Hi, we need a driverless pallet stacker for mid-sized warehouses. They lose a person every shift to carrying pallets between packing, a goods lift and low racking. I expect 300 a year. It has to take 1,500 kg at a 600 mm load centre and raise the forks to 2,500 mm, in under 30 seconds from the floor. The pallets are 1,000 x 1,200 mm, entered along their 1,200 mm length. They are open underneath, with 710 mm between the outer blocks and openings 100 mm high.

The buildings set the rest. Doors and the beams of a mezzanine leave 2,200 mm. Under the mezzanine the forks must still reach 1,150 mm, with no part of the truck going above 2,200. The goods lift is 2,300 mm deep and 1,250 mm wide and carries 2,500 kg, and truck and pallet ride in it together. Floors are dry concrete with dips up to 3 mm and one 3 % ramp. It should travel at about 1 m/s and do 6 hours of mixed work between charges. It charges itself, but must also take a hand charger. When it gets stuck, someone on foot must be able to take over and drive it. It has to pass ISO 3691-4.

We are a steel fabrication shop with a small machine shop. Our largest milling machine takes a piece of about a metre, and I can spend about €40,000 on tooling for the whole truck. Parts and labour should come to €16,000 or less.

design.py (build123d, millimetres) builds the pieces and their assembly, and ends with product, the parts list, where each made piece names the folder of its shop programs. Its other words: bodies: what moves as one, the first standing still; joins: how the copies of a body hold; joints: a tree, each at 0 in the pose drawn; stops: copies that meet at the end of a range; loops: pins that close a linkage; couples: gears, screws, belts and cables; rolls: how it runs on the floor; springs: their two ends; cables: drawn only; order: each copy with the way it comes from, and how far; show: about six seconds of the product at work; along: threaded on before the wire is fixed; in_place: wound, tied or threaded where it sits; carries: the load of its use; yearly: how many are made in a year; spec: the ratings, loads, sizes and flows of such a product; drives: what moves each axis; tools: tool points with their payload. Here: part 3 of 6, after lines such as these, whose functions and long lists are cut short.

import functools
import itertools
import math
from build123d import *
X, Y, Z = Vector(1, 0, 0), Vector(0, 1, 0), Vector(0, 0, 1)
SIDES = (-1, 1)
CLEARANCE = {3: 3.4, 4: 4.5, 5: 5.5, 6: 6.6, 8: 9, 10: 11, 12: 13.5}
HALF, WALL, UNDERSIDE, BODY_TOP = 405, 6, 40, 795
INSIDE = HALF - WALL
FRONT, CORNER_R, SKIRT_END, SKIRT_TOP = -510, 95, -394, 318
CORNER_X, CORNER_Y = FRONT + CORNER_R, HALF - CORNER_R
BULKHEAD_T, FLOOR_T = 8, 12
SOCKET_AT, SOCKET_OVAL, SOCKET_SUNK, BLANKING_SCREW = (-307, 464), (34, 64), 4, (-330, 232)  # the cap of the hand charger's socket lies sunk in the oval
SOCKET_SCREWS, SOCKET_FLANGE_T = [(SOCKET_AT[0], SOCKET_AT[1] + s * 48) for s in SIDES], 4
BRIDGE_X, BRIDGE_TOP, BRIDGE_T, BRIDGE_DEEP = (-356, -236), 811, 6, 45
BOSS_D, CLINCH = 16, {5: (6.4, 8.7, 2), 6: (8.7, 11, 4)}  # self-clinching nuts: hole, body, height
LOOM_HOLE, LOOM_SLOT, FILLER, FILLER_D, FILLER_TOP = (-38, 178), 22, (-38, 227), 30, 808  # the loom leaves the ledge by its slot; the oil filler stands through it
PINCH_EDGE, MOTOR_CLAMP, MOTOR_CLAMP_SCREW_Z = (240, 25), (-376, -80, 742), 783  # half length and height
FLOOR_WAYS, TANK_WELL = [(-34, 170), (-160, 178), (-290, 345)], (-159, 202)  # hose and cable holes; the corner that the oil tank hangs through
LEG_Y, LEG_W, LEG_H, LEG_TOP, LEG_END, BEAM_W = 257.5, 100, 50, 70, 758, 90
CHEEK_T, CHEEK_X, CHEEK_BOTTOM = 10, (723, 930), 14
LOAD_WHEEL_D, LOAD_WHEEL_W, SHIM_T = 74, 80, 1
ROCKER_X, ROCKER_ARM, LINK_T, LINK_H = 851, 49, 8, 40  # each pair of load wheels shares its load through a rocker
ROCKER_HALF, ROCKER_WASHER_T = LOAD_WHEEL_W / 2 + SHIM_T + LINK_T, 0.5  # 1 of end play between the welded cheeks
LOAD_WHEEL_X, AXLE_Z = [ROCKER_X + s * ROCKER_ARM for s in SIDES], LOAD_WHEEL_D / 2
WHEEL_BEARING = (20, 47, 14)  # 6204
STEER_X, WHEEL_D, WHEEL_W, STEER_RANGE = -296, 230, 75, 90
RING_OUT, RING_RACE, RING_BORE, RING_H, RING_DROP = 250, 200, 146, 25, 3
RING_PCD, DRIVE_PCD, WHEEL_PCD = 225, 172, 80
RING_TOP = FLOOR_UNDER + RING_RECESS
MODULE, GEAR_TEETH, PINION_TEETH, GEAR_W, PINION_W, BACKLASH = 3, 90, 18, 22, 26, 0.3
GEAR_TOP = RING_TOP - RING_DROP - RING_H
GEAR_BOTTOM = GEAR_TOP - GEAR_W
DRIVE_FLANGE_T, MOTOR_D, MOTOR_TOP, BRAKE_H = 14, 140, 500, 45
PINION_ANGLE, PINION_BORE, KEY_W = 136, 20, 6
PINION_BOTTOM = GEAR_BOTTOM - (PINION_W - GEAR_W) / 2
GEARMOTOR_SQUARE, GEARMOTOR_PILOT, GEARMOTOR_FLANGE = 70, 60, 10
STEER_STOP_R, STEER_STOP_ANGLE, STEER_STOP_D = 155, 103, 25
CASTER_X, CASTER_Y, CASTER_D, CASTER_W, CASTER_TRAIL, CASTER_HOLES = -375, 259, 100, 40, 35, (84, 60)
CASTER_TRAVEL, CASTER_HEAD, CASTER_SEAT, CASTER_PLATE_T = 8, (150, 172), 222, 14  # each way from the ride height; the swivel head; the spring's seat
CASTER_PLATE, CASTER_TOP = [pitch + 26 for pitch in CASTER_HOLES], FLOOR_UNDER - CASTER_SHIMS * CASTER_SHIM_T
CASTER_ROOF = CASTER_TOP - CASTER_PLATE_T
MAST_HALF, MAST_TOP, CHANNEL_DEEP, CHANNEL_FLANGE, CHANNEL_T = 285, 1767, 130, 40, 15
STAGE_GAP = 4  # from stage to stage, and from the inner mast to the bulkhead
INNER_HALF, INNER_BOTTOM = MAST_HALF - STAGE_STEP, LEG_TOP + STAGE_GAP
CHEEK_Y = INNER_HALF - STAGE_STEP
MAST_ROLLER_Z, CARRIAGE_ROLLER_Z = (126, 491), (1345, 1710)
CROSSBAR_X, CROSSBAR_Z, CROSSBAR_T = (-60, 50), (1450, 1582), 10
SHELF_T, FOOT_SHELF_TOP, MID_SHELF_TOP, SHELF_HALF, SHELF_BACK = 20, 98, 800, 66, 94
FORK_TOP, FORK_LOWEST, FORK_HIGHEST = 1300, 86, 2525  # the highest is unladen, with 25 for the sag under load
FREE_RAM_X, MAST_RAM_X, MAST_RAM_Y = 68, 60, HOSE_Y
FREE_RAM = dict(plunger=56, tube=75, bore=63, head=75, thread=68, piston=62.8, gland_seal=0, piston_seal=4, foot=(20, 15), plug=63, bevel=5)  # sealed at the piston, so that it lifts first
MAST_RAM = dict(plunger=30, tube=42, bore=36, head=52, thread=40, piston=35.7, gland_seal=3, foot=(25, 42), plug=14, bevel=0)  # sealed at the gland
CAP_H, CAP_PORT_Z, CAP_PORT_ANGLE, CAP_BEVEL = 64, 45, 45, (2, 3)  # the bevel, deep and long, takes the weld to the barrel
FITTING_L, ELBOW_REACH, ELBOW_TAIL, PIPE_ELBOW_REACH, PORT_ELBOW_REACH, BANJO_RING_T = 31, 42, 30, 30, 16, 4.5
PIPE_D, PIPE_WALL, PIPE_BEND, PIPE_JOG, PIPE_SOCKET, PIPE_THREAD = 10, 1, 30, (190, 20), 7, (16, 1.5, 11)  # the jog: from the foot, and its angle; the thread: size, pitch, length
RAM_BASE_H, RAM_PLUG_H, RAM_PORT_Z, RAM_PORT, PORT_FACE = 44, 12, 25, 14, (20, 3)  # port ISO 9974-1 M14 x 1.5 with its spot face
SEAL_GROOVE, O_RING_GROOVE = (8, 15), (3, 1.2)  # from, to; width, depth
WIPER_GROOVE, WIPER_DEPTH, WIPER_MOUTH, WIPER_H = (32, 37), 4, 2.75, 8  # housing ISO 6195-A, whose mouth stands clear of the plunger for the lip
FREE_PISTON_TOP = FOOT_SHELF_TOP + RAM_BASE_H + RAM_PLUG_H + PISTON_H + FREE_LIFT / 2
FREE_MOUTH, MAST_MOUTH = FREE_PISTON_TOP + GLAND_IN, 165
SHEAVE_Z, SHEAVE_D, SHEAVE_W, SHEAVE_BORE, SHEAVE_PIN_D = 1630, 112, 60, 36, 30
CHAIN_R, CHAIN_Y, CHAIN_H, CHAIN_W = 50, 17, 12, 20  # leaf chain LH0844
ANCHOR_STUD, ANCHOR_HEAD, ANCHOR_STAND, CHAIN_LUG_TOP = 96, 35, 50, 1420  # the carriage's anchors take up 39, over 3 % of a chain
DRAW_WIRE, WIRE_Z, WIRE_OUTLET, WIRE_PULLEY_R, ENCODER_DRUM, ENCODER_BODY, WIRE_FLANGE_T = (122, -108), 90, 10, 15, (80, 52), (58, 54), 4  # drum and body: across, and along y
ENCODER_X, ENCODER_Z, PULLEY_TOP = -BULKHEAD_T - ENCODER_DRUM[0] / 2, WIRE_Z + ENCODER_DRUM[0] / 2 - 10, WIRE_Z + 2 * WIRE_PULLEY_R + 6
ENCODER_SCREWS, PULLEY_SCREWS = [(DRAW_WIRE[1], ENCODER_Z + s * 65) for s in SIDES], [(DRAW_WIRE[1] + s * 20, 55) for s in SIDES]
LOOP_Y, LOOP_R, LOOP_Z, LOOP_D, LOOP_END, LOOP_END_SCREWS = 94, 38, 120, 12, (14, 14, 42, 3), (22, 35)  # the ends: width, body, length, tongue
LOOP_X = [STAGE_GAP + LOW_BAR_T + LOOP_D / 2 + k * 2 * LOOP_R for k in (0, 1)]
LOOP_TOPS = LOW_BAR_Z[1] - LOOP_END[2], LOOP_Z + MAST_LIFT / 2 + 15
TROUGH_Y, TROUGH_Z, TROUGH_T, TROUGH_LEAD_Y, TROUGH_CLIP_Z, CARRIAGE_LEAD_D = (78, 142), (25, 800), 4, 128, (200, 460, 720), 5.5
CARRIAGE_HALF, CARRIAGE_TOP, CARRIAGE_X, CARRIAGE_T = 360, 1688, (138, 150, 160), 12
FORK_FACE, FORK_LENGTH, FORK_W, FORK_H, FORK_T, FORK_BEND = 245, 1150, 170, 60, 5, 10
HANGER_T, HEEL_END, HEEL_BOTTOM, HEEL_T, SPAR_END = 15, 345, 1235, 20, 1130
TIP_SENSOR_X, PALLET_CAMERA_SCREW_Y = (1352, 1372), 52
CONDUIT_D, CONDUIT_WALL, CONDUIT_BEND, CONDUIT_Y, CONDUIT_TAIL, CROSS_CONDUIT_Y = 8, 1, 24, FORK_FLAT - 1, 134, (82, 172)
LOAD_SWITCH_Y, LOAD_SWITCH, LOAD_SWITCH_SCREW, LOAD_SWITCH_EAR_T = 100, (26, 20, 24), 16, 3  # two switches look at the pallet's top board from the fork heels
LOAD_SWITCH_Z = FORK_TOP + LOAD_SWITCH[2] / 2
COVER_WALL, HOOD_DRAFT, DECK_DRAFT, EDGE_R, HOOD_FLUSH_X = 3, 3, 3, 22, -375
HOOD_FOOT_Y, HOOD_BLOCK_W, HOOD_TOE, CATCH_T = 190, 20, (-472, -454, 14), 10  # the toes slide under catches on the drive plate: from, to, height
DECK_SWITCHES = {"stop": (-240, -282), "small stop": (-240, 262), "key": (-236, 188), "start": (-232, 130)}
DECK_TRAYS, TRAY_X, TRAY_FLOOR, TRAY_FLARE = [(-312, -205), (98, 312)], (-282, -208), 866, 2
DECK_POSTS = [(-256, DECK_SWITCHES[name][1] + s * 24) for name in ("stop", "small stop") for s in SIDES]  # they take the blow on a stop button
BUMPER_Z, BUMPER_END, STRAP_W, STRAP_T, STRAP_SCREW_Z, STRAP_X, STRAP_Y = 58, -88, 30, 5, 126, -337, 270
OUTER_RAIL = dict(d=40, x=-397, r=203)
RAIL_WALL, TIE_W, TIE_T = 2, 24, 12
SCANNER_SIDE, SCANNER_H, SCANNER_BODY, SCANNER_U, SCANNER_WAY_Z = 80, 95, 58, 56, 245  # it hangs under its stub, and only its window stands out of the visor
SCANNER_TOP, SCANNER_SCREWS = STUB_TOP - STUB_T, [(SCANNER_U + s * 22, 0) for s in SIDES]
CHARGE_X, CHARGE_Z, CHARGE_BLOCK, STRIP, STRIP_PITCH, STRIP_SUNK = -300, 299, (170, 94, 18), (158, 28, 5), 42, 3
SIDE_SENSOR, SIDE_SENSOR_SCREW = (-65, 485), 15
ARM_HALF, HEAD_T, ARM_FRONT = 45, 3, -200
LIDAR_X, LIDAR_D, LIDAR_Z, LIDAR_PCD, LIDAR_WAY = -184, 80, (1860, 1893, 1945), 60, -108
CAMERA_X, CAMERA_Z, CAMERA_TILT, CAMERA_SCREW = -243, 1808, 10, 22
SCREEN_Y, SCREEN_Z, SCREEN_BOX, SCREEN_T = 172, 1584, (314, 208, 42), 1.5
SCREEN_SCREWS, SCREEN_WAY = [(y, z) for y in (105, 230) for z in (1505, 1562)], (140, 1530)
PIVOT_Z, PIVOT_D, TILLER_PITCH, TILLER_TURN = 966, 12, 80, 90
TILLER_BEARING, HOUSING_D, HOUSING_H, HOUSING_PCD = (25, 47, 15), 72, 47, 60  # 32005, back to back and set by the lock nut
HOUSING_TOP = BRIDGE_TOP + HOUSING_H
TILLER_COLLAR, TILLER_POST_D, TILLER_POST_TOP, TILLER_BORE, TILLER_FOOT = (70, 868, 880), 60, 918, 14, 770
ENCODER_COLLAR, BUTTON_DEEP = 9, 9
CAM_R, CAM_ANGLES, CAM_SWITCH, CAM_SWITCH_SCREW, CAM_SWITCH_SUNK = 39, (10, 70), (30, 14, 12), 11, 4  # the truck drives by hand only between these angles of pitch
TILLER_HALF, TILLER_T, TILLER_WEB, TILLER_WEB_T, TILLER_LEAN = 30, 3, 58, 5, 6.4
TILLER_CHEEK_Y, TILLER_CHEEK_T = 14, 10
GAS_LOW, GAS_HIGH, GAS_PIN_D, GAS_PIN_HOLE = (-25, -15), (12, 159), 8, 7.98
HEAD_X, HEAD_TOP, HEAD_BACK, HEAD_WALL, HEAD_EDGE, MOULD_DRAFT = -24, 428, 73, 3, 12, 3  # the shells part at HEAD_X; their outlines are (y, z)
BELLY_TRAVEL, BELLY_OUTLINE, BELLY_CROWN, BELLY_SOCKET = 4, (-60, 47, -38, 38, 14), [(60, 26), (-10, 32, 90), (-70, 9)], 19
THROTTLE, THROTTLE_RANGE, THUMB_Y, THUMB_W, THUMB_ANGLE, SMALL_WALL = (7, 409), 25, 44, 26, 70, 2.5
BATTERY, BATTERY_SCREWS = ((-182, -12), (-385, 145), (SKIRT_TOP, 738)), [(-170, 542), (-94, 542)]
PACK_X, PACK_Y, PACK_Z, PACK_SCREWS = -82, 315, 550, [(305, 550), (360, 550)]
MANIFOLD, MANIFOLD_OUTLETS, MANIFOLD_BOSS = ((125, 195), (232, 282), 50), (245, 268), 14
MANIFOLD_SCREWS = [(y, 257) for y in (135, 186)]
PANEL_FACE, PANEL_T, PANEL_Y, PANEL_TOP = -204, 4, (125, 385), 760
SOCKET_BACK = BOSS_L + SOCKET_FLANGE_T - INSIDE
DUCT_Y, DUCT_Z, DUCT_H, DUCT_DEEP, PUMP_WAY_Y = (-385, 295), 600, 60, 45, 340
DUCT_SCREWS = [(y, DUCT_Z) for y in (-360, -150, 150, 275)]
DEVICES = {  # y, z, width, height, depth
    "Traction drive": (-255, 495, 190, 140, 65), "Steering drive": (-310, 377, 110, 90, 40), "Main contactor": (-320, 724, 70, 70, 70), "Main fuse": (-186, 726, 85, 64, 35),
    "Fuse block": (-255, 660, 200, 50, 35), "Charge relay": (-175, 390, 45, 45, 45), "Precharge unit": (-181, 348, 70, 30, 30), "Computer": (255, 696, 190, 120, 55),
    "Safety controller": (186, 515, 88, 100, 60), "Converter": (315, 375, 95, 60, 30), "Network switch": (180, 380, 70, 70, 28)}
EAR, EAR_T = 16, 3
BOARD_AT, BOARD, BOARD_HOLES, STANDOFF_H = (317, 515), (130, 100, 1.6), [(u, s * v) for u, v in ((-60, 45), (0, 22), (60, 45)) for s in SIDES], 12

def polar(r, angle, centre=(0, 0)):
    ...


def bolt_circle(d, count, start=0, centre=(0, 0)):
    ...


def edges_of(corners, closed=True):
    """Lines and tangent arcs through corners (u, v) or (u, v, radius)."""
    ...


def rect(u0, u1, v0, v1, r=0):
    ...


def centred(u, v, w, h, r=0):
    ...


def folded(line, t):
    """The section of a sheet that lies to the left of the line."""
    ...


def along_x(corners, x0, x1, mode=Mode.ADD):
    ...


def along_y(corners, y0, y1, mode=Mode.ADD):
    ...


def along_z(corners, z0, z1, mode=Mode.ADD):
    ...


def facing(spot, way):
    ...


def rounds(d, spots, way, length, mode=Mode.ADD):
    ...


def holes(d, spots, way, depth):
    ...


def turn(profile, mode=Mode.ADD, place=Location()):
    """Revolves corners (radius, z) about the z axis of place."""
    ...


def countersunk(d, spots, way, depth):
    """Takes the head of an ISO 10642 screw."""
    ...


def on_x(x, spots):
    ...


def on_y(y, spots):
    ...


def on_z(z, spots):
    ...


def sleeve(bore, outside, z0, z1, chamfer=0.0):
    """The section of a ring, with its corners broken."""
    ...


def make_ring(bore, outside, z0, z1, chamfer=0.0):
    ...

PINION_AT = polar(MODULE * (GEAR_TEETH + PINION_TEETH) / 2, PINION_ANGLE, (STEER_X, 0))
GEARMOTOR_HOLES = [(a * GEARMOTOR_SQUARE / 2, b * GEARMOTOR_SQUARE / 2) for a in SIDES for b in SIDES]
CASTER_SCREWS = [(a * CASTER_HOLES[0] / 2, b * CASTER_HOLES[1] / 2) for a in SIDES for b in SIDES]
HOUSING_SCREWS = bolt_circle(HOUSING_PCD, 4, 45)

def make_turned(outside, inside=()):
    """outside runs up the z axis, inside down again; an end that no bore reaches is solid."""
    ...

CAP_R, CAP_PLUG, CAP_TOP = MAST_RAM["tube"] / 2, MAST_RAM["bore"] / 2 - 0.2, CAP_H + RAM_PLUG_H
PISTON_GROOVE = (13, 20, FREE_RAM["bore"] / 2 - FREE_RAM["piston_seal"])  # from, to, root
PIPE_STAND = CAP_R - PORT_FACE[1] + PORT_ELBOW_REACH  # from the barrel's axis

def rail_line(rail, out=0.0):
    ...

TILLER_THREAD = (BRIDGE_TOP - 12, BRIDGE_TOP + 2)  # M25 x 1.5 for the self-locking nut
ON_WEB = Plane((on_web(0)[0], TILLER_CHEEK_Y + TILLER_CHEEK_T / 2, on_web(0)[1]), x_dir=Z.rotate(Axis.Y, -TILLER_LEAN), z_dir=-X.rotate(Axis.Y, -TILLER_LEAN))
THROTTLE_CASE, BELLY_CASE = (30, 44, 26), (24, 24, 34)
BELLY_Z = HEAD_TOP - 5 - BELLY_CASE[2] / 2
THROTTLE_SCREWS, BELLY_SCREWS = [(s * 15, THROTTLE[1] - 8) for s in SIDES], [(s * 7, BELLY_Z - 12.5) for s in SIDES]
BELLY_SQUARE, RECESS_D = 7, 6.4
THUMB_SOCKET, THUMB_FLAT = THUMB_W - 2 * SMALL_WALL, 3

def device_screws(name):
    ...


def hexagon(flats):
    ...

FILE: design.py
@functools.cache
def make_screw(kind, d, length):
    """ISO 4762 cap, ISO 7380 button, ISO 10642 countersunk or ISO 4026 set screw."""
    r, key = d / 2, {3: 2.5, 4: 3, 5: 4, 6: 5, 8: 6, 10: 8}[d]
    cap, dome = {3: 2.75, 4: 3.5, 5: 4.25, 6: 5, 8: 6.5, 10: 8}[d], {3: 2.85, 4: 3.8, 5: 4.75, 6: 5.25, 8: 7, 10: 8.75}[d]
    head, key = {"ISO4762": ([(r, 0), (cap, 0), (cap, 0.9 * d), (cap - 0.1 * d, d)], key),
                 "ISO7380": ([(r, 0), (dome, 0), (dome, 0.4 * d, 0.42 * d), (0.45 * d, 0.55 * d)], 0.8 * key),
                 "ISO10642": ([(r, -0.62 * d), (1.12 * d, 0)], 0.8 * key), "ISO4026": ([(r, 0)], r)}[kind]
    top = head[-1][1]
    with BuildPart() as p:
        turn([(0, -length), (r - 0.5, -length), (r, 0.5 - length), *head, (0, top)])
        along_z(hexagon(key), top - 0.4 * d, top, Mode.SUBTRACT)
    return p.part


def make_tapping_screw(d, length):
    head, high = {2.9: (5.5, 2.4), 4.2: (8, 3.5)}[d]
    with BuildPart() as p:
        turn([(0, -length), (d / 4, -length), (d / 2, d / 2 - length), (d / 2, 0), (head / 2, 0), (head / 2, high, high / 2), (0, high)])
        for w, h in ((0.9 * d, 0.25 * d), (0.25 * d, 0.9 * d)):
            along_z(centred(0, 0, w, h), high / 2, high, Mode.SUBTRACT)
    return p.part


def make_nut(d, flats, high):
    with BuildPart() as p:
        along_z(hexagon(flats), 0, high)
        holes(d, [(0, 0, 0)], Z, high)
    return p.part


def make_clinch_nut(d):
    hole, body, high = CLINCH[d]
    return make_turned([(hole / 2, -0.9), (hole / 2, 0), (body / 2, 0), (body / 2, high)], [(d / 2, high), (d / 2, -0.9)])


def make_bearing_inner(bore, outside, width):
    return make_ring(bore, bore + 0.32 * (outside - bore), 0, width, 0.3)


def make_bearing_outer(bore, outside, width):
    seal, rim, r = (bore + 0.32 * (outside - bore)) / 2 + 0.05, outside / 2 - 0.16 * (outside - bore), outside / 2
    return make_turned([(r, 0), (r, width)], [(rim, width), (rim, width - 0.3), (seal, width - 0.3), (seal, 0.3), (rim, 0.3), (rim, 0)])


def make_race(inner, bore, split_at, outside, z0, z1, drop=0):
    """One ring of a bearing that also carries thrust: the inner ring's rib runs in the outer ring's groove."""
    middle, r, play = (z0 + z1) / 2, split_at / 2, 0 if inner else 0.05
    rib = [(r + play, middle - 3 - play), (r + 3 + play, middle - 3 - play), (r + 3 + play, middle + 3 + play), (r + play, middle + 3 + play)]
    if inner:
        return make_turned([(r, z0 - drop), *rib, (r, z1 - drop)], [(bore / 2, z1 - drop), (bore / 2, z0 - drop)])
    return make_turned([(outside / 2, z0), (outside / 2, z1)], [(r + play, z1), *reversed(rib), (r + play, z0)])


def make_o_ring(bore):
    with BuildPart() as p:
        Torus(bore / 2 + 1, 1)
    return p.part


def make_rod_seal(ram):
    """Its lip, toward the oil, is drawn 0.6 into the plunger."""
    (z0, z1), r, deep = SEAL_GROOVE, ram["plunger"] / 2, ram["gland_seal"]
    return make_turned([(r + deep, z0 + 0.2), (r + deep, z1)], [(r + 0.2, z1), (r - 0.6, z0 + 1.2), (r + 0.2, z0 + 0.2)])


def make_wiper(ram):
    """Its lip stands out of the gland's mouth, and is drawn 0.6 into the plunger."""
    (z0, z1), r = WIPER_GROOVE, ram["plunger"] / 2
    neck, tip = r + WIPER_MOUTH - 0.25, z0 + WIPER_H
    return make_turned([(r + WIPER_DEPTH, z0 + 0.2), (r + WIPER_DEPTH, z1), (neck, z1), (r + 0.5, tip)], [(r - 0.6, tip), (r + 0.5, z1 - 1), (r + 0.5, z0 + 0.2)])


def make_piston_seal():
    """Its lip is drawn 0.7 into the barrel."""
    (z0, z1, root), r = PISTON_GROOVE, FREE_RAM["bore"] / 2
    return make_turned([(r - 0.2, z0), (r + 0.7, z1 - 1.2), (r - 0.2, z1 - 0.2)], [(root, z1 - 0.2), (root, z0)])


CLIP_GROOVE = (TILLER_HALF + 0.2, TILLER_HALF + 1.35, 4.5)  # DIN 6799, size 9
PIVOT_OUTSIDE = [(7.5, -TILLER_HALF - 2.5), (8, -TILLER_HALF - 2), (8, -TILLER_HALF), (PIVOT_D / 2 - 0.02, -TILLER_HALF), (PIVOT_D / 2 - 0.02, TILLER_HALF + 3.5), (PIVOT_D / 2 - 0.5, TILLER_HALF + 4)]


def make_pivot_pin():
    with BuildPart() as p:
        add(make_turned(PIVOT_OUTSIDE))
        turn(rect(CLIP_GROOVE[2], PIVOT_D, *CLIP_GROOVE[:2]), Mode.SUBTRACT)
    return p.part


def make_e_clip():
    with BuildPart() as p:
        turn(sleeve(2 * CLIP_GROOVE[2], 18.5, 0, 1.1))
        along_z([(0, -3.8), (10, -5), (10, 5), (0, 3.8)], 0, 1.1, Mode.SUBTRACT)
    return p.part


def make_key():
    with BuildPart() as p:
        along_x(centred(0, PINION_W / 2, KEY_W, 20, KEY_W / 2), PINION_BORE / 2 - 3.5, PINION_BORE / 2 + 2.5)
    return p.part


# ---------------------------------------------------------------- Bought units: running gear
DRIVE_SCREWS, DRIVE_SCREW_Z, MOTOR_FOOT = bolt_circle(DRIVE_PCD, 8, 22.5), RING_TOP - RING_DROP - 9, 290
WHEEL_BOLTS, WHEEL_WEB, MOTOR_STUDS = bolt_circle(WHEEL_PCD, 5, 90), (6, 18, 30), [polar(59, 180 + a) for a in (15, 0, -15)]


def make_slewing_outer():
    with BuildPart() as p:
        add(make_race(False, RING_BORE, RING_RACE, RING_OUT, RING_TOP - RING_H, RING_TOP))
        holes(8, on_z(RING_TOP, bolt_circle(RING_PCD, 8, 22.5)), -Z, RING_H)
    return p.part


def make_slewing_inner():
    with BuildPart() as p:
        add(make_race(True, RING_BORE, RING_RACE, RING_OUT, RING_TOP - RING_H, RING_TOP, RING_DROP))
        holes(CLEARANCE[8], on_z(GEAR_TOP, DRIVE_SCREWS), Z, RING_H)
        holes(14.5, on_z(DRIVE_SCREW_Z, DRIVE_SCREWS), Z, 10)
    return p.part


def make_traction_gearbox():
    low, axle = GEAR_BOTTOM - DRIVE_FLANGE_T, WHEEL_D / 2
    with BuildPart() as p:
        turn([(0, low), (100, low), (100, GEAR_BOTTOM), (RING_BORE / 2 - 0.02, GEAR_BOTTOM), (RING_BORE / 2 - 0.02, MOTOR_FOOT - 1), (RING_BORE / 2 - 1, MOTOR_FOOT), (0, MOTOR_FOOT)])
        along_z(rect(95, STEER_STOP_R + 12, -15, 15, 4), low, GEAR_BOTTOM - 2)
        along_z(rect(-26, 26, 45, 112, 12), axle, low)
        turn([(0, 45), (75, 45), (75, 105, 14), (45, 112), (45, 122, 4), (0, 122)], place=facing((0, 0, axle), Y))
        along_y([(-70, axle + 20), (70, axle + 20), (48, low), (-48, low)], 45, 64)
        holes(50.1, [(0, 45, axle)], Y, 50)
        holes(8, on_z(low, DRIVE_SCREWS), Z, DRIVE_FLANGE_T)
    return p.part


def make_traction_motor():
    with BuildPart() as p:
        turn(sleeve(0, MOTOR_D, MOTOR_FOOT, MOTOR_TOP, 3))
        for z in range(MOTOR_FOOT + 30, MOTOR_TOP - 30, 16):
            turn(rect(MOTOR_D / 2 - 6, MOTOR_D, z, z + 8), Mode.SUBTRACT)
        rounds(12, on_z(MOTOR_TOP - 3, MOTOR_STUDS), Z, 18)
    return p.part


def make_traction_brake():
    top = MOTOR_TOP + BRAKE_H
    return make_turned([(47, MOTOR_TOP), (47, top - 4), (43, top), (29, top), (29, top + 27), (26, top + 30)])


def make_wheel_hub():
    with BuildPart() as p:
        turn([(0, WHEEL_WEB[0]), (24, WHEEL_WEB[0]), (25, WHEEL_WEB[0] + 1), (25, WHEEL_WEB[1]), (55, WHEEL_WEB[1]), (55, WHEEL_WEB[2]), (32, WHEEL_WEB[2] + 3), (32, 44.9), (25, 44.9), (25, 94.9), (0, 94.9)])
        holes(10, on_z(WHEEL_WEB[1], WHEEL_BOLTS), Z, 16)
    return p.part


def make_drive_wheel():
    half, rim = WHEEL_W / 2, WHEEL_D / 2 - 22
    with BuildPart() as p:
        turn([(25.1, WHEEL_WEB[0]), (rim - 10, WHEEL_WEB[0], 8), (rim - 8, -half), (rim, -half), (rim, half), (rim - 8, half), (rim - 10, WHEEL_WEB[1], 8), (25.1, WHEEL_WEB[1])])
        holes(CLEARANCE[10], on_z(WHEEL_WEB[0], WHEEL_BOLTS), Z, 12)
    return p.part

def make_drive_tyre():
    return make_turned([(WHEEL_D / 2 - 5, -WHEEL_W / 2), (WHEEL_D / 2, 5 - WHEEL_W / 2), (WHEEL_D / 2, WHEEL_W / 2 - 5), (WHEEL_D / 2 - 5, WHEEL_W / 2)],
                       [(WHEEL_D / 2 - 22, WHEEL_W / 2), (WHEEL_D / 2 - 22, -WHEEL_W / 2)])


def make_steering_gearmotor():
    with BuildPart() as p:
        along_z(centred(0, 0, 88, 88, 8), 0, GEARMOTOR_FLANGE)
        rounds(GEARMOTOR_PILOT, [(0, 0, -6)], Z, 6)
        rounds(80, [(0, 0, 0)], Z, 105)
        along_z(centred(0, 0, 60, 60, 8), 105, 215)
        rounds(54, [(0, 0, 215)], Z, 25)
        holes(25.1, [(0, 0, -6)], Z, 50)
        holes(CLEARANCE[6], on_z(0, GEARMOTOR_HOLES), Z, GEARMOTOR_FLANGE)
    return p.part


def make_steering_shaft():
    with BuildPart() as p:
        add(make_turned([(PINION_BORE / 2 - 0.5, 0.5), (PINION_BORE / 2 - 0.01, 1), (PINION_BORE / 2 - 0.01, PINION_W), (12.5, PINION_W), (12.5, SKIRT_TOP + 43.9 - PINION_BOTTOM)]))
        add(make_key(), mode=Mode.SUBTRACT)
        holes(6, [(0, 0, 0)], Z, 18)
    return p.part


def make_caster_top():
    """The slider's head meets its foot, and the slider's collar the floor of its spring chamber."""
    roof, foot, floor = CASTER_ROOF, CASTER_HEAD[1] + CASTER_TRAVEL, CASTER_SEAT - 10 - CASTER_TRAVEL
    with BuildPart() as p:
        along_z(centred(0, 0, *CASTER_PLATE, 8), roof, CASTER_TOP)
        turn([(22.05, foot), (34, foot), (34, roof), (28, roof), (28, floor), (22.05, floor)])
        holes(10, on_z(CASTER_TOP, CASTER_SCREWS), -Z, CASTER_PLATE_T)
    return p.part


def make_caster_slider():
    low, high = CASTER_HEAD
    with BuildPart() as p:
        turn([(15.05, low), (40, low), (40, high), (22, high), (22, CASTER_SEAT - 10), (27.95, CASTER_SEAT - 10), (27.95, CASTER_SEAT), (0, CASTER_SEAT), (0, 200.1), (15.05, 200.1)])
    return p.part


def make_caster_fork():
    axle, inner = CASTER_D / 2, CASTER_W / 2 + 2
    with BuildPart() as p:
        turn([(0, 118), (40, 118), (40, CASTER_HEAD[0] - 0.1), (15, CASTER_HEAD[0] - 0.1), (15, 200), (0, 200)])
        for s in SIDES:
            along_y([(-26, 122), (CASTER_TRAIL - 14, axle - 14, 10), (CASTER_TRAIL + 16, axle - 14, 10), (28, 122)], *sorted((s * inner, s * (inner + 5))))
        rounds(12, [(CASTER_TRAIL, -inner - 9, axle)], Y, 2 * inner + 18)
    return p.part


def make_caster_wheel():
    half, r = CASTER_W / 2, CASTER_D / 2
    return make_turned([(14, -half - 1.9), (14, -half), (r - 4, -half), (r, 4 - half), (r, half - 4), (r - 4, half), (14, half), (14, half + 1.9)], [(6.05, half + 1.9), (6.05, -half - 1.9)])


def make_load_wheel():
    half, r, seat, deep = LOAD_WHEEL_W / 2, LOAD_WHEEL_D / 2, WHEEL_BEARING[1] / 2 - 0.008, WHEEL_BEARING[2]
    return make_turned([(r - 2, -half), (r, 2 - half), (r, half - 2), (r - 2, half)],
                       [(seat, half), (seat, half - deep), (20.5, half - deep), (20.5, deep - half), (seat, deep - half), (seat, -half)])


# ---------------------------------------------------------------- Bought units: hydraulics and chains
TANK_NECK, PACK_PORT, PACK_SIDE, PACK_NOSE = 110, (-72, PACK_Z), PACK_Y - 65, 22
PORT_X, CONTACTOR_FACE = FLOOR_WAYS[0][0], PACK_X - 103
PUMP_STUDS = [(PUMP_WAY_Y, DUCT_Z + s * 6.5) for s in SIDES]
VALVE_PORT = (PACK_X - 35, PACK_SIDE, PACK_Z)


def make_port_fitting():
    """ISO 9974-2 stud end: the collar holds its seal."""
    collar = PORT_FACE[1] + 0.5
    with BuildPart() as p:
        rounds(19, [(0, 0, 0)], Z, collar)
        along_z(hexagon(19), collar, collar + 12)
        rounds(RAM_PORT, [(0, 0, -11)], Z, FITTING_L + PORT_FACE[1] + 11)
        holes(6, [(0, 0, -11)], Z, FITTING_L + PORT_FACE[1] + 11)
    return p.part


def make_hose_elbow():
    """A swivel nut on the fitting's nose at z = 0, a bent tube, and the hose's ferrule toward +x."""
    with BuildPart() as p:
        along_z(hexagon(17), -12, 4)
        rounds(10, [(0, 0, 0)], Z, ELBOW_REACH)
        rounds(14, [(-7, 0, ELBOW_REACH)], X, ELBOW_TAIL + 7)
        holes(RAM_PORT, [(0, 0, 0)], -Z, 12)
        holes(6, [(0, 0, 0)], Z, ELBOW_REACH)
        holes(6, [(-3, 0, ELBOW_REACH)], X, ELBOW_TAIL + 3)
    return p.part


def pipe_tail(reach):
    """The threaded end of a fitting, toward +x; the pipe bottoms in its socket."""
    rounds(PIPE_THREAD[0], [(0, 0, reach)], X, ELBOW_TAIL)
    holes(PIPE_D + 0.2, [(ELBOW_TAIL, 0, reach)], -X, PIPE_SOCKET)
    holes(PIPE_D - 2 * PIPE_WALL, [(0, 0, reach)], X, ELBOW_TAIL)


def make_pipe_elbow():
    """A swivel nut on the fitting's nose at z = 0, and a forged elbow."""
    with BuildPart() as p:
        along_z(hexagon(17), -12, 4)
        rounds(12, [(0, 0, 0)], Z, PIPE_ELBOW_REACH)
        along_z(centred(0, 0, 18, 18, 3), PIPE_ELBOW_REACH - 9, PIPE_ELBOW_REACH + 9)
        pipe_tail(PIPE_ELBOW_REACH)
        holes(RAM_PORT, [(0, 0, 0)], -Z, 12)
        holes(6, [(0, 0, 0)], Z, PIPE_ELBOW_REACH + 3)
    return p.part


BANJO_TOP = 2 * PORT_ELBOW_REACH - BANJO_RING_T


def make_port_elbow():
    """A banjo, with a gallery round its bolt."""
    with BuildPart() as p:
        turn(sleeve(0, 22, BANJO_RING_T, BANJO_TOP, 1))
        pipe_tail(PORT_ELBOW_REACH)
        holes(RAM_PORT + 0.2, [(0, 0, 0)], Z, BANJO_TOP)
        holes(RAM_PORT + 3, [(0, 0, PORT_ELBOW_REACH - 5)], Z, 10)
    return p.part


def make_banjo_bolt():
    with BuildPart() as p:
        rounds(RAM_PORT, [(0, 0, -11)], Z, BANJO_TOP + 11)
        along_z(hexagon(19), BANJO_TOP, BANJO_TOP + 6)
        holes(7, [(0, 0, -11)], Z, PORT_ELBOW_REACH + 15)
        holes(6, [(-RAM_PORT, 0, PORT_ELBOW_REACH)], X, 2 * RAM_PORT)
    return p.part


def make_pipe_nut():
    """Its cutting ring meets the fitting's end at z = 0, and bites the pipe."""
    with BuildPart() as p:
        along_z(hexagon(19), -8, 7.5)
        holes(PIPE_THREAD[0], [(0, 0, 0)], -Z, 8)
        holes(PIPE_D, [(0, 0, 0)], Z, 7.5)
    return p.part


def make_bleed_plug():
    """DIN 908."""
    with BuildPart() as p:
        add(make_turned([(RAM_PORT / 2, -11), (RAM_PORT / 2, 0), (9.5, 0), (9.5, 4)]))
        along_z(hexagon(6), -3, 4, Mode.SUBTRACT)
    return p.part


def make_pump_motor():
    """Valve block, gear pump with its suction pipe, motor and contactor."""
    top = PACK_Z + 30
    with BuildPart() as p:
        along_z(rect(PACK_X - 63, -BULKHEAD_T, PACK_SIDE, PACK_Y + 65, 4), PACK_Z - 30, top)
        turn([(0, 0), (TANK_NECK / 2, 0), (TANK_NECK / 2, -17), (TANK_NECK / 2 - 1, -18), (32, -18), (32, -80), (8, -80), (8, -278), (0, -278)], place=Pos(PACK_X, PACK_Y, PACK_Z - 30))
        rounds(19, on_y(PACK_SIDE, [PACK_PORT]), -Y, 8)
        rounds(RAM_PORT, on_y(PACK_SIDE, [PACK_PORT]), -Y, PACK_NOSE)
        holes(10, on_x(-BULKHEAD_T, PACK_SCREWS), -X, 22)
        holes(20, [VALVE_PORT], Y, 20)
        turn([(0, 0), (57, 0), (57, 14), (55, 14), (55, 150), (57, 150), (57, 178, 6), (20, 180), (20, 188), (0, 188)], place=Pos(PACK_X, PACK_Y, top))
        along_z(rect(CONTACTOR_FACE, PACK_X - 45, PUMP_WAY_Y - 32, PUMP_WAY_Y + 16, 5), top + 4, top + 64)
        rounds(10, on_x(CONTACTOR_FACE, PUMP_STUDS), -X, 6)
    return p.part


def make_oil_tank():
    """6 litres, of which the rams take 3.6; its neck grips the pump's spigot. It has a long filler and a drain plug."""
    with BuildPart() as p:
        along_z(rect(-74, 68, -110, 69, 22), -295, -22)
        along_z(rect(-71, 65, -107, 66, 19), -292, -25, Mode.SUBTRACT)
        rounds(TANK_NECK + 8, [(0, 0, 0)], -Z, 23)
        holes(TANK_NECK, [(0, 0, 0)], -Z, 26)
        rounds(FILLER_D, [(FILLER[0] - PACK_X, FILLER[1] - PACK_Y, -22)], Z, FILLER_TOP - PACK_Z + 52)
        along_z(hexagon(19), -305, -295)
    return p.part


def make_lowering_valve():
    return make_turned([(10, -16), (10, 0), (12, 0), (12, 12), (19, 12), (19, 58), (8, 58), (8, 68)])


def make_manifold():
    (y0, y1), (z0, z1), deep = MANIFOLD
    with BuildPart() as p:
        along_x(rect(y0, y1, z0, z1, 3), -BULKHEAD_T - deep, -BULKHEAD_T)
        rounds(19, [(*FLOOR_WAYS[0], z1)], Z, MANIFOLD_BOSS)
        rounds(19, [(PORT_X, y0, z) for z in MANIFOLD_OUTLETS], -Y, MANIFOLD_BOSS)
        holes(RAM_PORT, [(*FLOOR_WAYS[0], z0)], Z, 14)
        holes(CLEARANCE[6], on_x(-BULKHEAD_T, MANIFOLD_SCREWS), -X, deep)
    return p.part


def make_pressure_sensor():
    with BuildPart() as p:
        add(make_turned([(RAM_PORT / 2, -11), (RAM_PORT / 2, 0), (9.5, 0), (9.5, 42), (6, 44), (6, 54)]))
        along_z(hexagon(22), 0, 10)
    return p.part


def make_chain_anchor():
    with BuildPart() as p:
        along_y([(-8, 0), (8, 0), (8, ANCHOR_HEAD, 7), (-8, ANCHOR_HEAD, 7)], -CHAIN_W / 2, CHAIN_W / 2)
        rounds(12, [(0, 0, 0)], -Z, ANCHOR_STUD)
    return p.part


def make_hose_tie():
    with BuildPart() as p:
        rounds(MAST_RAM["tube"] + 3, [(0, 0, 0)], Z, 9)
        rounds(24, [(PIPE_STAND - 3, 0, 0)], Z, 9)
        holes(MAST_RAM["tube"], [(0, 0, 0)], Z, 9)
        holes(PIPE_D, [(PIPE_STAND, 0, 0)], Z, 9)
    return p.part


def make_loop_end():
    """It lies on x = 0; the energy chain hangs from its foot, and its bore grips the lead."""
    width, body, length, tongue = LOOP_END
    with BuildPart() as p:
        along_z(rect(0, LOOP_D, -width / 2, width / 2), 0, body)
        along_z(rect(0, tongue, -width / 2, width / 2), 0, length)
        holes(CARRIAGE_LEAD_D + 0.2, [(LOOP_D / 2, 0, 0)], Z, body)
        countersunk(4, [(tongue, 0, z) for z in LOOP_END_SCREWS], -X, tongue)
    return p.part


def make_lead_clip():
    with BuildPart() as p:
        along_z(rect(0, 10, -6, 6, 1), -6, 6)
        holes(CARRIAGE_LEAD_D + 0.2, [(LOOP_D / 2, 0, -6)], Z, 12)
    return p.part


# ---------------------------------------------------------------- Bought units: sensors and controls
def make_lidar_base():
    low, seam, _ = LIDAR_Z
    with BuildPart() as p:
        turn(sleeve(0, LIDAR_D, low, seam))
        rounds(14, [(0, 0, low + 16)], X, LIDAR_D / 2 + 14)
        holes(4, on_z(low, bolt_circle(LIDAR_PCD, 3)), Z, 8)
    return p.part


def make_lidar_cap():
    _, seam, top = LIDAR_Z
    with BuildPart() as p:
        turn([(0, seam), (LIDAR_D / 2, seam), (LIDAR_D / 2, top, 3), (0, top)])
    return p.part


def make_depth_camera():
    with BuildPart() as p:
        along_x(centred(0, 14, 2 * ARM_HALF, 46, 4), -64, 30)
        fillet(p.faces().sort_by(Axis.X)[0].edges(), 3.5)
        holes(14, [(-64, y, 14) for y in (-28, 0, 28)], X, 1)
        for s in SIDES:
            holes(5, [(k * CAMERA_SCREW, s * ARM_HALF, 0) for k in SIDES], -s * Y, 9)
    return p.part


def make_monitor():
    width, height, deep = SCREEN_BOX
    back = CROSSBAR_X[0] - SCREEN_T
    with BuildPart() as p:
        along_x(centred(SCREEN_Y, SCREEN_Z, width - 7, height - 7, 3), CROSSBAR_X[0] - deep, back)
        along_x(centred(SCREEN_Y, SCREEN_Z, width - 22, height - 26), CROSSBAR_X[0] - deep, CROSSBAR_X[0] - deep + 2, Mode.SUBTRACT)
        holes(5, on_x(back, SCREEN_SCREWS), -X, 11)
    return p.part


def make_screen_glass():
    width, height, deep = SCREEN_BOX
    with BuildPart() as p:
        along_x(centred(SCREEN_Y, SCREEN_Z, width - 25, height - 29), CROSSBAR_X[0] - deep, CROSSBAR_X[0] - deep + 2)
    return p.part


def make_corner_scanner():
    with BuildPart() as p:
        along_z(centred(SCANNER_U, 0, SCANNER_SIDE, SCANNER_SIDE, 10), SCANNER_TOP - SCANNER_BODY, SCANNER_TOP)
        holes(5, on_z(SCANNER_TOP, SCANNER_SCREWS), -Z, 12)
    return p.part


def make_scanner_window():
    top, low = SCANNER_TOP - SCANNER_BODY, SCANNER_TOP - SCANNER_H
    return make_turned([(20, low), (23, low + 3), (30, top)])


def make_side_sensor():
    with BuildPart() as p:
        along_z([(-25, 0), (-19, -32, 4), (19, -32, 4), (25, 0)], -23, 23)
        holes(16, [(0, -32, 0)], Y, 1.5)
        holes(4, [(s * SIDE_SENSOR_SCREW, 0, 0) for s in SIDES], -Y, 9)
    return p.part


def make_pallet_camera():
    with BuildPart() as p:
        along_x(rect(-44, 44, FORK_TOP - 42, FORK_TOP, 8), 128, CARRIAGE_X[2])
        along_z(rect(134, 154, -62, 62, 4), FORK_TOP - 5, FORK_TOP)
        holes(14, [(CARRIAGE_X[2], s * 26, FORK_TOP - 22) for s in SIDES], -X, 1)
        holes(CLEARANCE[5], [(sum(CARRIAGE_X[:2]) / 2, s * PALLET_CAMERA_SCREW_Y, FORK_TOP) for s in SIDES], -Z, 5)
    return p.part


def make_tip_sensor():
    top = FORK_TOP - FORK_T
    with BuildPart() as p:
        along_z(rect(TIP_SENSOR_X[0] - 10, TIP_SENSOR_X[1] + 10, -11, 11, 2), top - 16, top)
        holes(4, [(x, 0, top) for x in TIP_SENSOR_X], -Z, 9)
    return p.part


def make_load_switch():
    (deep, width, high), face = LOAD_SWITCH, CARRIAGE_X[2]
    with BuildPart() as p:
        along_x(centred(0, LOAD_SWITCH_Z, 2 * LOAD_SWITCH_SCREW + 12, high, 3), face, face + LOAD_SWITCH_EAR_T)
        along_x(centred(0, LOAD_SWITCH_Z, width, high, 3), face, face + deep)
        holes(12, [(face + deep, 0, LOAD_SWITCH_Z)], -X, 1)
        holes(CLEARANCE[4], [(face, s * LOAD_SWITCH_SCREW, LOAD_SWITCH_Z) for s in SIDES], X, LOAD_SWITCH_EAR_T)
    return p.part


def make_height_encoder():
    (side, wide), (body, long), y = ENCODER_DRUM, ENCODER_BODY, DRAW_WIRE[1]
    with BuildPart() as p:
        along_x(centred(y, ENCODER_Z, wide, side + 70, 4), -BULKHEAD_T - WIRE_FLANGE_T, -BULKHEAD_T)
        along_y(centred(ENCODER_X, ENCODER_Z, side, side, 4), y - wide / 2, y + wide / 2)
        rounds(body, [(ENCODER_X, y + wide / 2, ENCODER_Z)], Y, long)
        rounds(12, [(-BULKHEAD_T, y, WIRE_Z)], X, BULKHEAD_T + WIRE_OUTLET)
        holes(CLEARANCE[6], on_x(-BULKHEAD_T, ENCODER_SCREWS), -X, WIRE_FLANGE_T)
    return p.part


def make_wire_pulley():
    (x, y), (_, low) = DRAW_WIRE, PULLEY_SCREWS[0]
    with BuildPart() as p:
        along_x(centred(y, low, 56, 26, 4), BEAM_W, BEAM_W + WIRE_FLANGE_T)
        along_y([(BEAM_W, low), (BEAM_W + 10, low), (x + 6, WIRE_Z - 10, 10), (x + 6, PULLEY_TOP, 3), (BEAM_W, PULLEY_TOP, 3)], y - 8, y + 8)
        holes(CLEARANCE[6], on_x(BEAM_W, PULLEY_SCREWS), X, WIRE_FLANGE_T)
    return p.part


def make_charging_socket():
    (x, z), (width, high), back = SOCKET_AT, SOCKET_OVAL, SOCKET_BACK - SOCKET_FLANGE_T
    with BuildPart() as p:
        along_y(centred(x, z, width - 1, high - 1, (width - 1) / 2), SOCKET_SUNK - HALF, back)
        along_y(centred(x, z, width, 2 * high - 12, 8), back, SOCKET_BACK)
        holes(CLEARANCE[6], on_y(back, SOCKET_SCREWS), Y, SOCKET_FLANGE_T)
    return p.part


def make_safety_edge():
    r = OUTER_RAIL["d"] / 2
    with BuildPart() as p:
        with BuildSketch(Plane((*rail_line(OUTER_RAIL)[0], 0), x_dir=-Y, z_dir=-X)):
            with Locations((r + 6, 0)):
                Circle(r - 3)
            Circle(r + 0.1, mode=Mode.SUBTRACT)
        sweep(path=Wire(edges_of(rail_line(OUTER_RAIL), False)))
    return p.part


def make_pinch_edge():  # it stops the lowering before the mast's bars can trap a hand on the bulkhead
    half, high = PINCH_EDGE
    with BuildPart() as p:
        along_y([(-BULKHEAD_T, BODY_TOP), (0, BODY_TOP), (0, BODY_TOP + high, 3), (-BULKHEAD_T, BODY_TOP + high, 3)], -half, half)
    return p.part


def make_tube_plug(rail):
    r, bore = rail["d"] / 2, rail["d"] / 2 - RAIL_WALL
    ribs = [spot for z in (-12, -8, -4) for spot in ((bore - 1, z), (bore + 0.04, z + 1.5), (bore + 0.04, z + 3), (bore - 1, z + 3))]
    return make_turned([*ribs, (bore - 1, 0), (r, 0), (r, 2), (r - 2, 4)])


def make_grommet(hole, panel):
    r, lip = hole / 2, 1.5
    return make_turned([(r - 0.5, -panel - lip), (r + 0.8, -panel - 0.5), (r + 0.8, -panel), (r, -panel), (r, 0), (r + 2, 0), (r + 2, lip)], [(r - 2, lip), (r - 2, -panel - lip)])


def make_loom_clip():
    with BuildPart() as p:
        along_z(rect(-10, 0, -14, 14, 1), -10, 10)
        along_z(rect(-8.2, -1.8, -10.5, 10.5), -10, 10, Mode.SUBTRACT)
    return p.part


def make_motor_clamp():
    (x, y, z), face = MOTOR_CLAMP, BRIDGE_X[0]
    with BuildPart() as p:
        rounds(36, [(x, y - 10, z)], Y, 20)
        along_y([(x + 10, z), (face, z), (face, MOTOR_CLAMP_SCREW_Z + 10), (face - 3, MOTOR_CLAMP_SCREW_Z + 10), (face - 3, z + 20)], y - 10, y + 10)
        holes(28, [(x, y - 10, z)], Y, 20)
        holes(CLEARANCE[6], [(face, y, MOTOR_CLAMP_SCREW_Z)], -X, 3)
    return p.part


def make_wiring_duct():  # open in front, with lips and straps that hold the leads in
    low, high, front = DUCT_Z - DUCT_H / 2, DUCT_Z + DUCT_H / 2, PANEL_FACE - DUCT_DEEP
    with BuildPart() as p:
        along_y(rect(front, PANEL_FACE, low, high, 2), *DUCT_Y)
        along_y(rect(front + 2, PANEL_FACE - EAR_T, low + 2, high - 2), *DUCT_Y, Mode.SUBTRACT)
        for y0, y1 in ((DUCT_Y[0], -45), (-30, 30), (45, DUCT_Y[1])):
            along_y(rect(front, front + 2, low + 8, high - 8), y0, y1, Mode.SUBTRACT)
        holes(CLEARANCE[5], on_x(PANEL_FACE, DUCT_SCREWS), -X, EAR_T)
    return p.part


def make_deck_washer():  # its sleeve takes the screw's load off the plastic
    return make_turned([(3.7, -COVER_WALL), (3.7, 0), (7, 0), (7, 1)], [(3.15, 1), (3.15, -COVER_WALL)])


def make_panel_switch(d, head):
    """Its thread passes through the panel, whose face is z = 0."""
    return make_turned([(d / 2 - 1, -36), (d / 2 - 1, -12), (d / 2, -12), (d / 2, 0), *head])


def make_stop_button(d):
    with BuildPart() as p:
        add(make_panel_switch(22, [(18, 0), (18, 7), (0.24 * d, 9), (0.24 * d, 0.55 * d)]))
        turn([(0, 0.55 * d), (d / 2, 0.55 * d, 2), (d / 2, 0.9 * d, 0.16 * d), (0, 0.96 * d)])
    return p.part


def make_key_switch():
    with BuildPart() as p:
        add(make_panel_switch(22, [(15, 0), (15, 8), (11, 12)]))
        along_y([(-4, 11), (4, 11), (4, 20), (11, 24, 3), (11, 42, 8), (-11, 42, 8), (-11, 24, 3), (-4, 20)], -1.5, 1.5)
    return p.part


def make_device(name):
    y, z, width, height, deep = DEVICES[name]
    with BuildPart() as p:
        along_z(centred(0, 0, width + 2 * EAR, height, 3), 0, EAR_T)
        along_z(centred(0, 0, width, height, 5), 0, deep)
        rounds(12, on_z(deep, terminal_spots(name).values()), Z, TERMINAL_H)
        holes(CLEARANCE[5], [(a - y, b - z, 0) for a, b in device_screws(name)], Z, EAR_T)
    return p.part


TERMINALS = {  # row by row
    "Main fuse": ["battery, key, contactor", "charge, socket, precharge"], "Main contactor": ["out, in", "coil"], "Precharge unit": ["coil, in, out"],
    "Fuse block": ["in +, pump +, traction +, precharge +, steering +", "in -, pump -, control -, traction -, charge -, steering -"],
    "Traction drive": ["+, -", "U, V, W, encoder and brake", "safety, computer, battery, key, steering drive"], "Steering drive": ["+, -", "motor, safety, key, traction drive"],
    "Charge relay": ["release, -", "strip, fuse"], "Converter": ["+, -, computer", "switch, safety, board, drives"],
    "Computer": ["tiller encoder, drives, screen", "safety, switch, board, supply"], "Network switch": ["computer, left scanner, right scanner", "lidar, camera, carriage", "supply"],
    "Safety controller": ["stop, small stop, start, mode, computer", "contactor, traction drive, steering drive, belly, tiller", "right scanner, left scanner, bumper, pump in, valve in",
                          "pinch edge, pressure, height, pump, valve", "network, carriage, precharge, charger, supply"]}
TERMINAL_H, BATTERY_POLES = 8, {pole: (-55, z) for pole, z in (("+", 705), ("-", 680), ("bus", 655))}


def terminal_spots(name):
    _, _, width, height, _ = DEVICES[name]
    rows = [row.split(", ") for row in TERMINALS[name]]
    return {key: (((k + 0.5) / len(row) - 0.5) * width, (0.5 - (j + 0.5) / len(rows)) * height) for j, row in enumerate(rows) for k, key in enumerate(row)}


def make_battery():
    (x0, x1), (y0, y1), (z0, z1) = BATTERY
    with BuildPart() as p:
        along_z(rect(x0, x1, y0, y1, 4), z0, z1)
        along_x(centred(*BATTERY_POLES["-"], 32, 85, 4), x0 - 22, x0)
        for y in (y0 + 70, y1 - 170):
            along_y(folded([(x0 + 135, z1 - 1), (x0 + 135, z1 + 10, 5), (x0 + 35, z1 + 10, 5), (x0 + 35, z1 - 1)], 4), y - 10, y + 10)
        rounds(20, on_y(-INSIDE, BATTERY_SCREWS), Y, INSIDE + y0 + 2)
        holes(8, on_y(-INSIDE, BATTERY_SCREWS), Y, 16)
    return p.part


def make_horn():
    with BuildPart() as p:
        along_z(rect(-12, 12, -12, 12, 3), 0, 3)
        along_x(rect(-12, 12, 0, 50), 9, 12)
        rounds(66, [(12, 0, 50)], X, 26)
        holes(CLEARANCE[6], [(0, 0, 0)], Z, 3)
    return p.part


def make_tiller_encoder():
    top, foot = BRIDGE_TOP - BRIDGE_T, TILLER_FOOT + ENCODER_COLLAR + 0.2
    with BuildPart() as p:
        add(make_turned([(24, foot), (24, top - 3), (HOUSING_D / 2, top - 3), (HOUSING_D / 2, top)], [(21, top), (21, TILLER_THREAD[0] - 3), (13.2, TILLER_THREAD[0] - 3), (13.2, foot)]))
        holes(CLEARANCE[5], on_z(top, HOUSING_SCREWS), -Z, 3)
    return p.part


HUB_SCREW = (0, -16, TILLER_FOOT + ENCODER_COLLAR / 2)


def make_encoder_hub():
    collar, top = TILLER_FOOT + ENCODER_COLLAR, TILLER_THREAD[0] - 3
    with BuildPart() as p:
        add(make_turned([(16, TILLER_FOOT), (16, collar), (13, collar), (13, top)], [(10.02, top), (10.02, TILLER_FOOT)]))
        holes(4, [HUB_SCREW], Y, 8)
    return p.part


def make_tiller_switch():
    spots = [(s * CAM_SWITCH_SCREW, 0, CAM_SWITCH[2]) for s in SIDES]
    with BuildPart() as p:
        along_z(centred(0, 0, *CAM_SWITCH[:2], 2), 0, CAM_SWITCH[2])
        holes(CLEARANCE[3], spots, -Z, CAM_SWITCH[2])
        holes(6, spots, -Z, CAM_SWITCH_SUNK)
    return p.part


def make_head_button():
    return make_turned([(6, -BUTTON_DEEP), (6, 0), (12, 0), (12, 3), (10, 4), (10, 10), (8, 11)])


GAS_LENGTH, GAS_TUBE, GAS_ROD = math.dist(GAS_LOW, GAS_HIGH), 104, 100


def make_gas_tube():
    half = TILLER_HALF - TILLER_T - 0.2
    with BuildPart() as p:
        rounds(18, [(0, 0, GAS_LENGTH - GAS_TUBE)], Z, GAS_TUBE - 14)
        rounds(10, [(0, 0, GAS_LENGTH - 15)], Z, 12)
        rounds(15, [(0, -half, GAS_LENGTH)], Y, 2 * half)
        holes(GAS_PIN_D + 0.1, [(0, -half, GAS_LENGTH)], Y, 2 * half)
        holes(8.1, [(0, 0, GAS_LENGTH - GAS_TUBE)], Z, GAS_TUBE - 20)
    return p.part


def make_gas_rod():
    half = TILLER_CHEEK_Y - 0.2
    with BuildPart() as p:
        rounds(8, [(0, 0, 0)], Z, GAS_ROD)
        rounds(15, [(0, -half, 0)], Y, 2 * half)
        holes(GAS_PIN_D + 0.1, [(0, -half, 0)], Y, 2 * half)
    return p.part


def make_pivot_bush():
    flange = TILLER_HALF - TILLER_T - TILLER_CHEEK_Y - TILLER_CHEEK_T - 0.2
    return make_turned([(PIVOT_D / 2 + 1.02, -TILLER_CHEEK_T), (PIVOT_D / 2 + 1.02, 0), (10, 0), (10, flange)], [(PIVOT_D / 2 + 0.02, flange), (PIVOT_D / 2 + 0.02, -TILLER_CHEEK_T)])


THROTTLE_VANE = [(0, -1), (10, -1), (10, 1), (0, 1)]


def make_throttle_case():
    w, d, h = THROTTLE_CASE
    swept = [Vector(u, v).rotate(Axis.Z, s * THROTTLE_RANGE) for s in SIDES for u, v in ((0, s), (10.5, s))[::-s]]
    with BuildPart() as p:
        along_y(centred(0, 0, w, h), -d / 2, d / 2)
        holes(8.1, [(0, -d / 2, 0)], Y, d)
        holes(3.2, [(-w / 2, y, z - THROTTLE[1]) for y, z in THROTTLE_SCREWS], X, w)
        along_y([(v.X, v.Y) for v in swept[:2]] + [(12, 0)] + [(v.X, v.Y) for v in swept[2:]], -5.1, 5.1, Mode.SUBTRACT)
    return p.part


def make_throttle_shaft():
    end = THUMB_Y + THUMB_SOCKET
    with BuildPart() as p:
        rounds(8, [(0, -end, 0)], Y, 2 * end)
        along_y(THROTTLE_VANE, -5, 5)
        for s in SIDES:
            along_y([polar(u, THUMB_ANGLE, polar(v, THUMB_ANGLE + 90)) for u, v, _ in rect(THUMB_FLAT, 5, -5, 5)], *sorted((s * THUMB_Y, s * end)), Mode.SUBTRACT)
            holes(3, [(0, s * end, 0)], -s * Y, 9)
    return p.part


def make_belly_switch():
    w, d, h = BELLY_CASE
    with BuildPart() as p:
        Box(w, d, h)
        along_z(centred(0, 0, 14.2, 14.2), 8 - BELLY_TRAVEL, 11, Mode.SUBTRACT)
        holes(10.1, [(0, 0, -8)], Z, h)
        holes(3.2, [(-w / 2, y, z - BELLY_Z) for y, z in BELLY_SCREWS], X, w)
    return p.part


PLUNGER_TOP = HEAD_TOP + BELLY_TRAVEL + BELLY_SOCKET - BELLY_Z


def make_belly_plunger():
    with BuildPart() as p:
        rounds(10, [(0, 0, -2)], Z, PLUNGER_TOP - BELLY_SOCKET + 2)
        along_z(centred(0, 0, BELLY_SQUARE, BELLY_SQUARE), 0, PLUNGER_TOP)
        holes(3, [(0, 0, PLUNGER_TOP)], -Z, 9)
        along_z(centred(0, 0, 14, 14), 8, 11)
    return p.part


# ---------------------------------------------------------------- Where the copies stand; of a pair, the first is at -y
def pair(y, x=0, z=0):
    return [Pos(x, s * y, z) for s in SIDES]


def in_forks(y):
    return [Pos(0, s * LEG_Y + k * y) for s in SIDES for k in SIDES]


def heads(spots, way):
    return [facing(spot, way) for spot in spots]


def on_panel(y, z, out=0.0):
    return Plane((PANEL_FACE - out, y, z), x_dir=-Y, z_dir=-X).location


def on_deck(name):
    return Pos(*DECK_SWITCHES[name], TRAY_FLOOR)


def rail_ends(rail):
    return heads([(BUMPER_END, s * (CORNER_Y + rail["r"]), BUMPER_Z) for s in SIDES], X)


HERE, STEER, TILLER, BUMPER = Location(), Pos(STEER_X, 0), Pos(STEER_X, 0, PIVOT_Z), Pos(0, 0, BUMPER_Z)
CHEEK_ROWS = [h.position.Y for h in in_forks(LEG_W / 2 + CHEEK_T / 2)]
LUG_ROWS = [h.position.Y for h in in_forks(FORK_W / 2 - HANGER_T / 2 - 1.5)]
FORK_CONDUITS, CROSS_CONDUIT_X = [h * Rot(a, 0, 0) for h, a in zip(pair(LEG_Y, 0, FORK_TOP - FORK_T - CONDUIT_D / 2), (0, 180))], sum(CARRIAGE_X[:2]) / 2
ROCKERS = heads([(ROCKER_X, s * LEG_Y, AXLE_Z) for s in SIDES], Y)
LINKS = [h * Pos(ROCKER_X, 0, AXLE_Z) for h in in_forks(ROCKER_HALF - LINK_T / 2)]

AXLES = heads([(x, s * LEG_Y, AXLE_Z) for s in SIDES for x in LOAD_WHEEL_X], Y)
WHEEL_BEARINGS = [a * Pos(0, 0, z) for a in AXLES for z in (-LOAD_WHEEL_W / 2, LOAD_WHEEL_W / 2 - WHEEL_BEARING[2])]
DRIVE_AXLE = Pos(STEER_X, 0, WHEEL_D / 2) * Rot(-90, 0, 0)
PINION = Pos(*PINION_AT, PINION_BOTTOM) * Rot(0, 0, PINION_ANGLE + 180 + 180 / PINION_TEETH)
CASTERS = pair(CASTER_Y, CASTER_X)
STUBS = [facing((x, s * y, z), s * Y) for x, y, rows in ((CHANNEL_DEEP / 2, INNER_HALF, MAST_ROLLER_Z), (CHANNEL_DEEP / 2 + STAGE_GAP, CHEEK_Y, CARRIAGE_ROLLER_Z)) for s in SIDES for z in rows]
FREE_BASE, FREE_HEAD, FREE_PLUNGER = Pos(FREE_RAM_X, 0, FOOT_SHELF_TOP) * Rot(0, 0, -90), Pos(FREE_RAM_X, 0, FREE_MOUTH), Pos(FREE_RAM_X, 0, FREE_PISTON_TOP)
MAST_BASES = [h * Rot(0, 0, 180) for h in pair(MAST_RAM_Y, MAST_RAM_X, LEG_TOP)]
MAST_HEADS = [h * Rot(180, 0, 0) for h in pair(MAST_RAM_Y, MAST_RAM_X, MAST_MOUTH)]
CAPS = [Plane((MAST_RAM_X, s * MAST_RAM_Y, MAST_TOP), x_dir=polar(1, -s * CAP_PORT_ANGLE), z_dir=-Z).location for s in SIDES]
CAP_PORTS = [h * Plane((CAP_R - PORT_FACE[1], 0, CAP_PORT_Z), x_dir=Z, z_dir=X).location for h in CAPS]
RAMS = list(zip((FREE_BASE, *MAST_BASES), (FREE_RAM, MAST_RAM, MAST_RAM)))
INLETS = [b * facing((ram["tube"] / 2 - PORT_FACE[1], 0, RAM_PORT_Z), X) for b, ram in RAMS]
ELBOWS = [*(Plane((h * Pos(0, 0, FITTING_L + PORT_FACE[1])).position, x_dir=tail, z_dir=h.z_axis.direction).location for h, tail in zip(INLETS, (Z, Z, -Y))),
          Plane((PACK_PORT[0], PACK_SIDE - PACK_NOSE, PACK_Z), x_dir=-Z, z_dir=-Y).location]
PIPE_ENDS = [h * facing((ELBOW_TAIL, 0, reach), X) for h, reach in ((ELBOWS[0], PIPE_ELBOW_REACH), (CAP_PORTS[0], PORT_ELBOW_REACH))]
LOOP_ENDS = [Pos(LOOP_X[0] - LOOP_D / 2, LOOP_Y, LOOP_TOPS[0]), Pos(LOOP_X[1] + LOOP_D / 2, LOOP_Y, LOOP_TOPS[1]) * Rot(0, 0, 180)]
SHEAVE = facing((FREE_RAM_X, 0, SHEAVE_Z), Y)
FIXED_ANCHOR, MOVING_ANCHOR = MID_SHELF_TOP - SHELF_T + ANCHOR_STUD + 1, CHAIN_LUG_TOP + ANCHOR_STAND
ANCHOR_NUTS = [(FREE_RAM_X - CHAIN_R, MID_SHELF_TOP), *((FREE_RAM_X + CHAIN_R, z) for z in (CHAIN_LUG_TOP, CHAIN_LUG_TOP - SHELF_T - 10.8, CHAIN_LUG_TOP - SHELF_T - 21.6))]
BOARD_PLACE = on_panel(*BOARD_AT, STANDOFF_H - PANEL_T)
CHARGER = Plane((CHARGE_X, -HALF, CHARGE_Z), x_dir=X, z_dir=-Y).location
SIDE_SENSORS = [Pos(SIDE_SENSOR[0], s * HALF, SIDE_SENSOR[1]) * Rot(0, 0, 90 + 90 * s) for s in SIDES]
STRAPS = [*(Pos(FRONT, s * STRAP_Y) * Rot(0, 0, 180) for s in SIDES), *(Pos(STRAP_X, s * HALF) * Rot(0, 0, s * 90) for s in SIDES)]
TILLER_BEARINGS = [STEER * Pos(0, 0, z) for z in (BRIDGE_TOP, HOUSING_TOP - TILLER_BEARING[2])]
GAS = TILLER * Pos(GAS_LOW[0], 0, GAS_LOW[1]) * Rot(0, math.degrees(math.atan2(GAS_HIGH[0] - GAS_LOW[0], GAS_HIGH[1] - GAS_LOW[1])), 0)
THROTTLE_PLACE, SWITCH_PLACE = TILLER * Pos(THROTTLE[0], 0, THROTTLE[1]), TILLER * ON_WEB.location
SHELLS = {side: TILLER * Plane((HEAD_X, 0, 0), x_dir=side * Y, z_dir=side * X).location for side in SIDES}

PLACES = {
    "Bulkhead": [HERE],
    "Drive plate": [HERE],
    "Right side plate": [HERE],
    "Left side plate": [HERE],
    "Skirt": [HERE],
    "Bridge": [HERE],
    "Steering stop": [Pos(*polar(STEER_STOP_R, s * STEER_STOP_ANGLE, (STEER_X, 0))) for s in SIDES],
    "Hood catch": pair(HOOD_FOOT_Y),
    "Deck post": [Pos(*spot) for spot in DECK_POSTS],
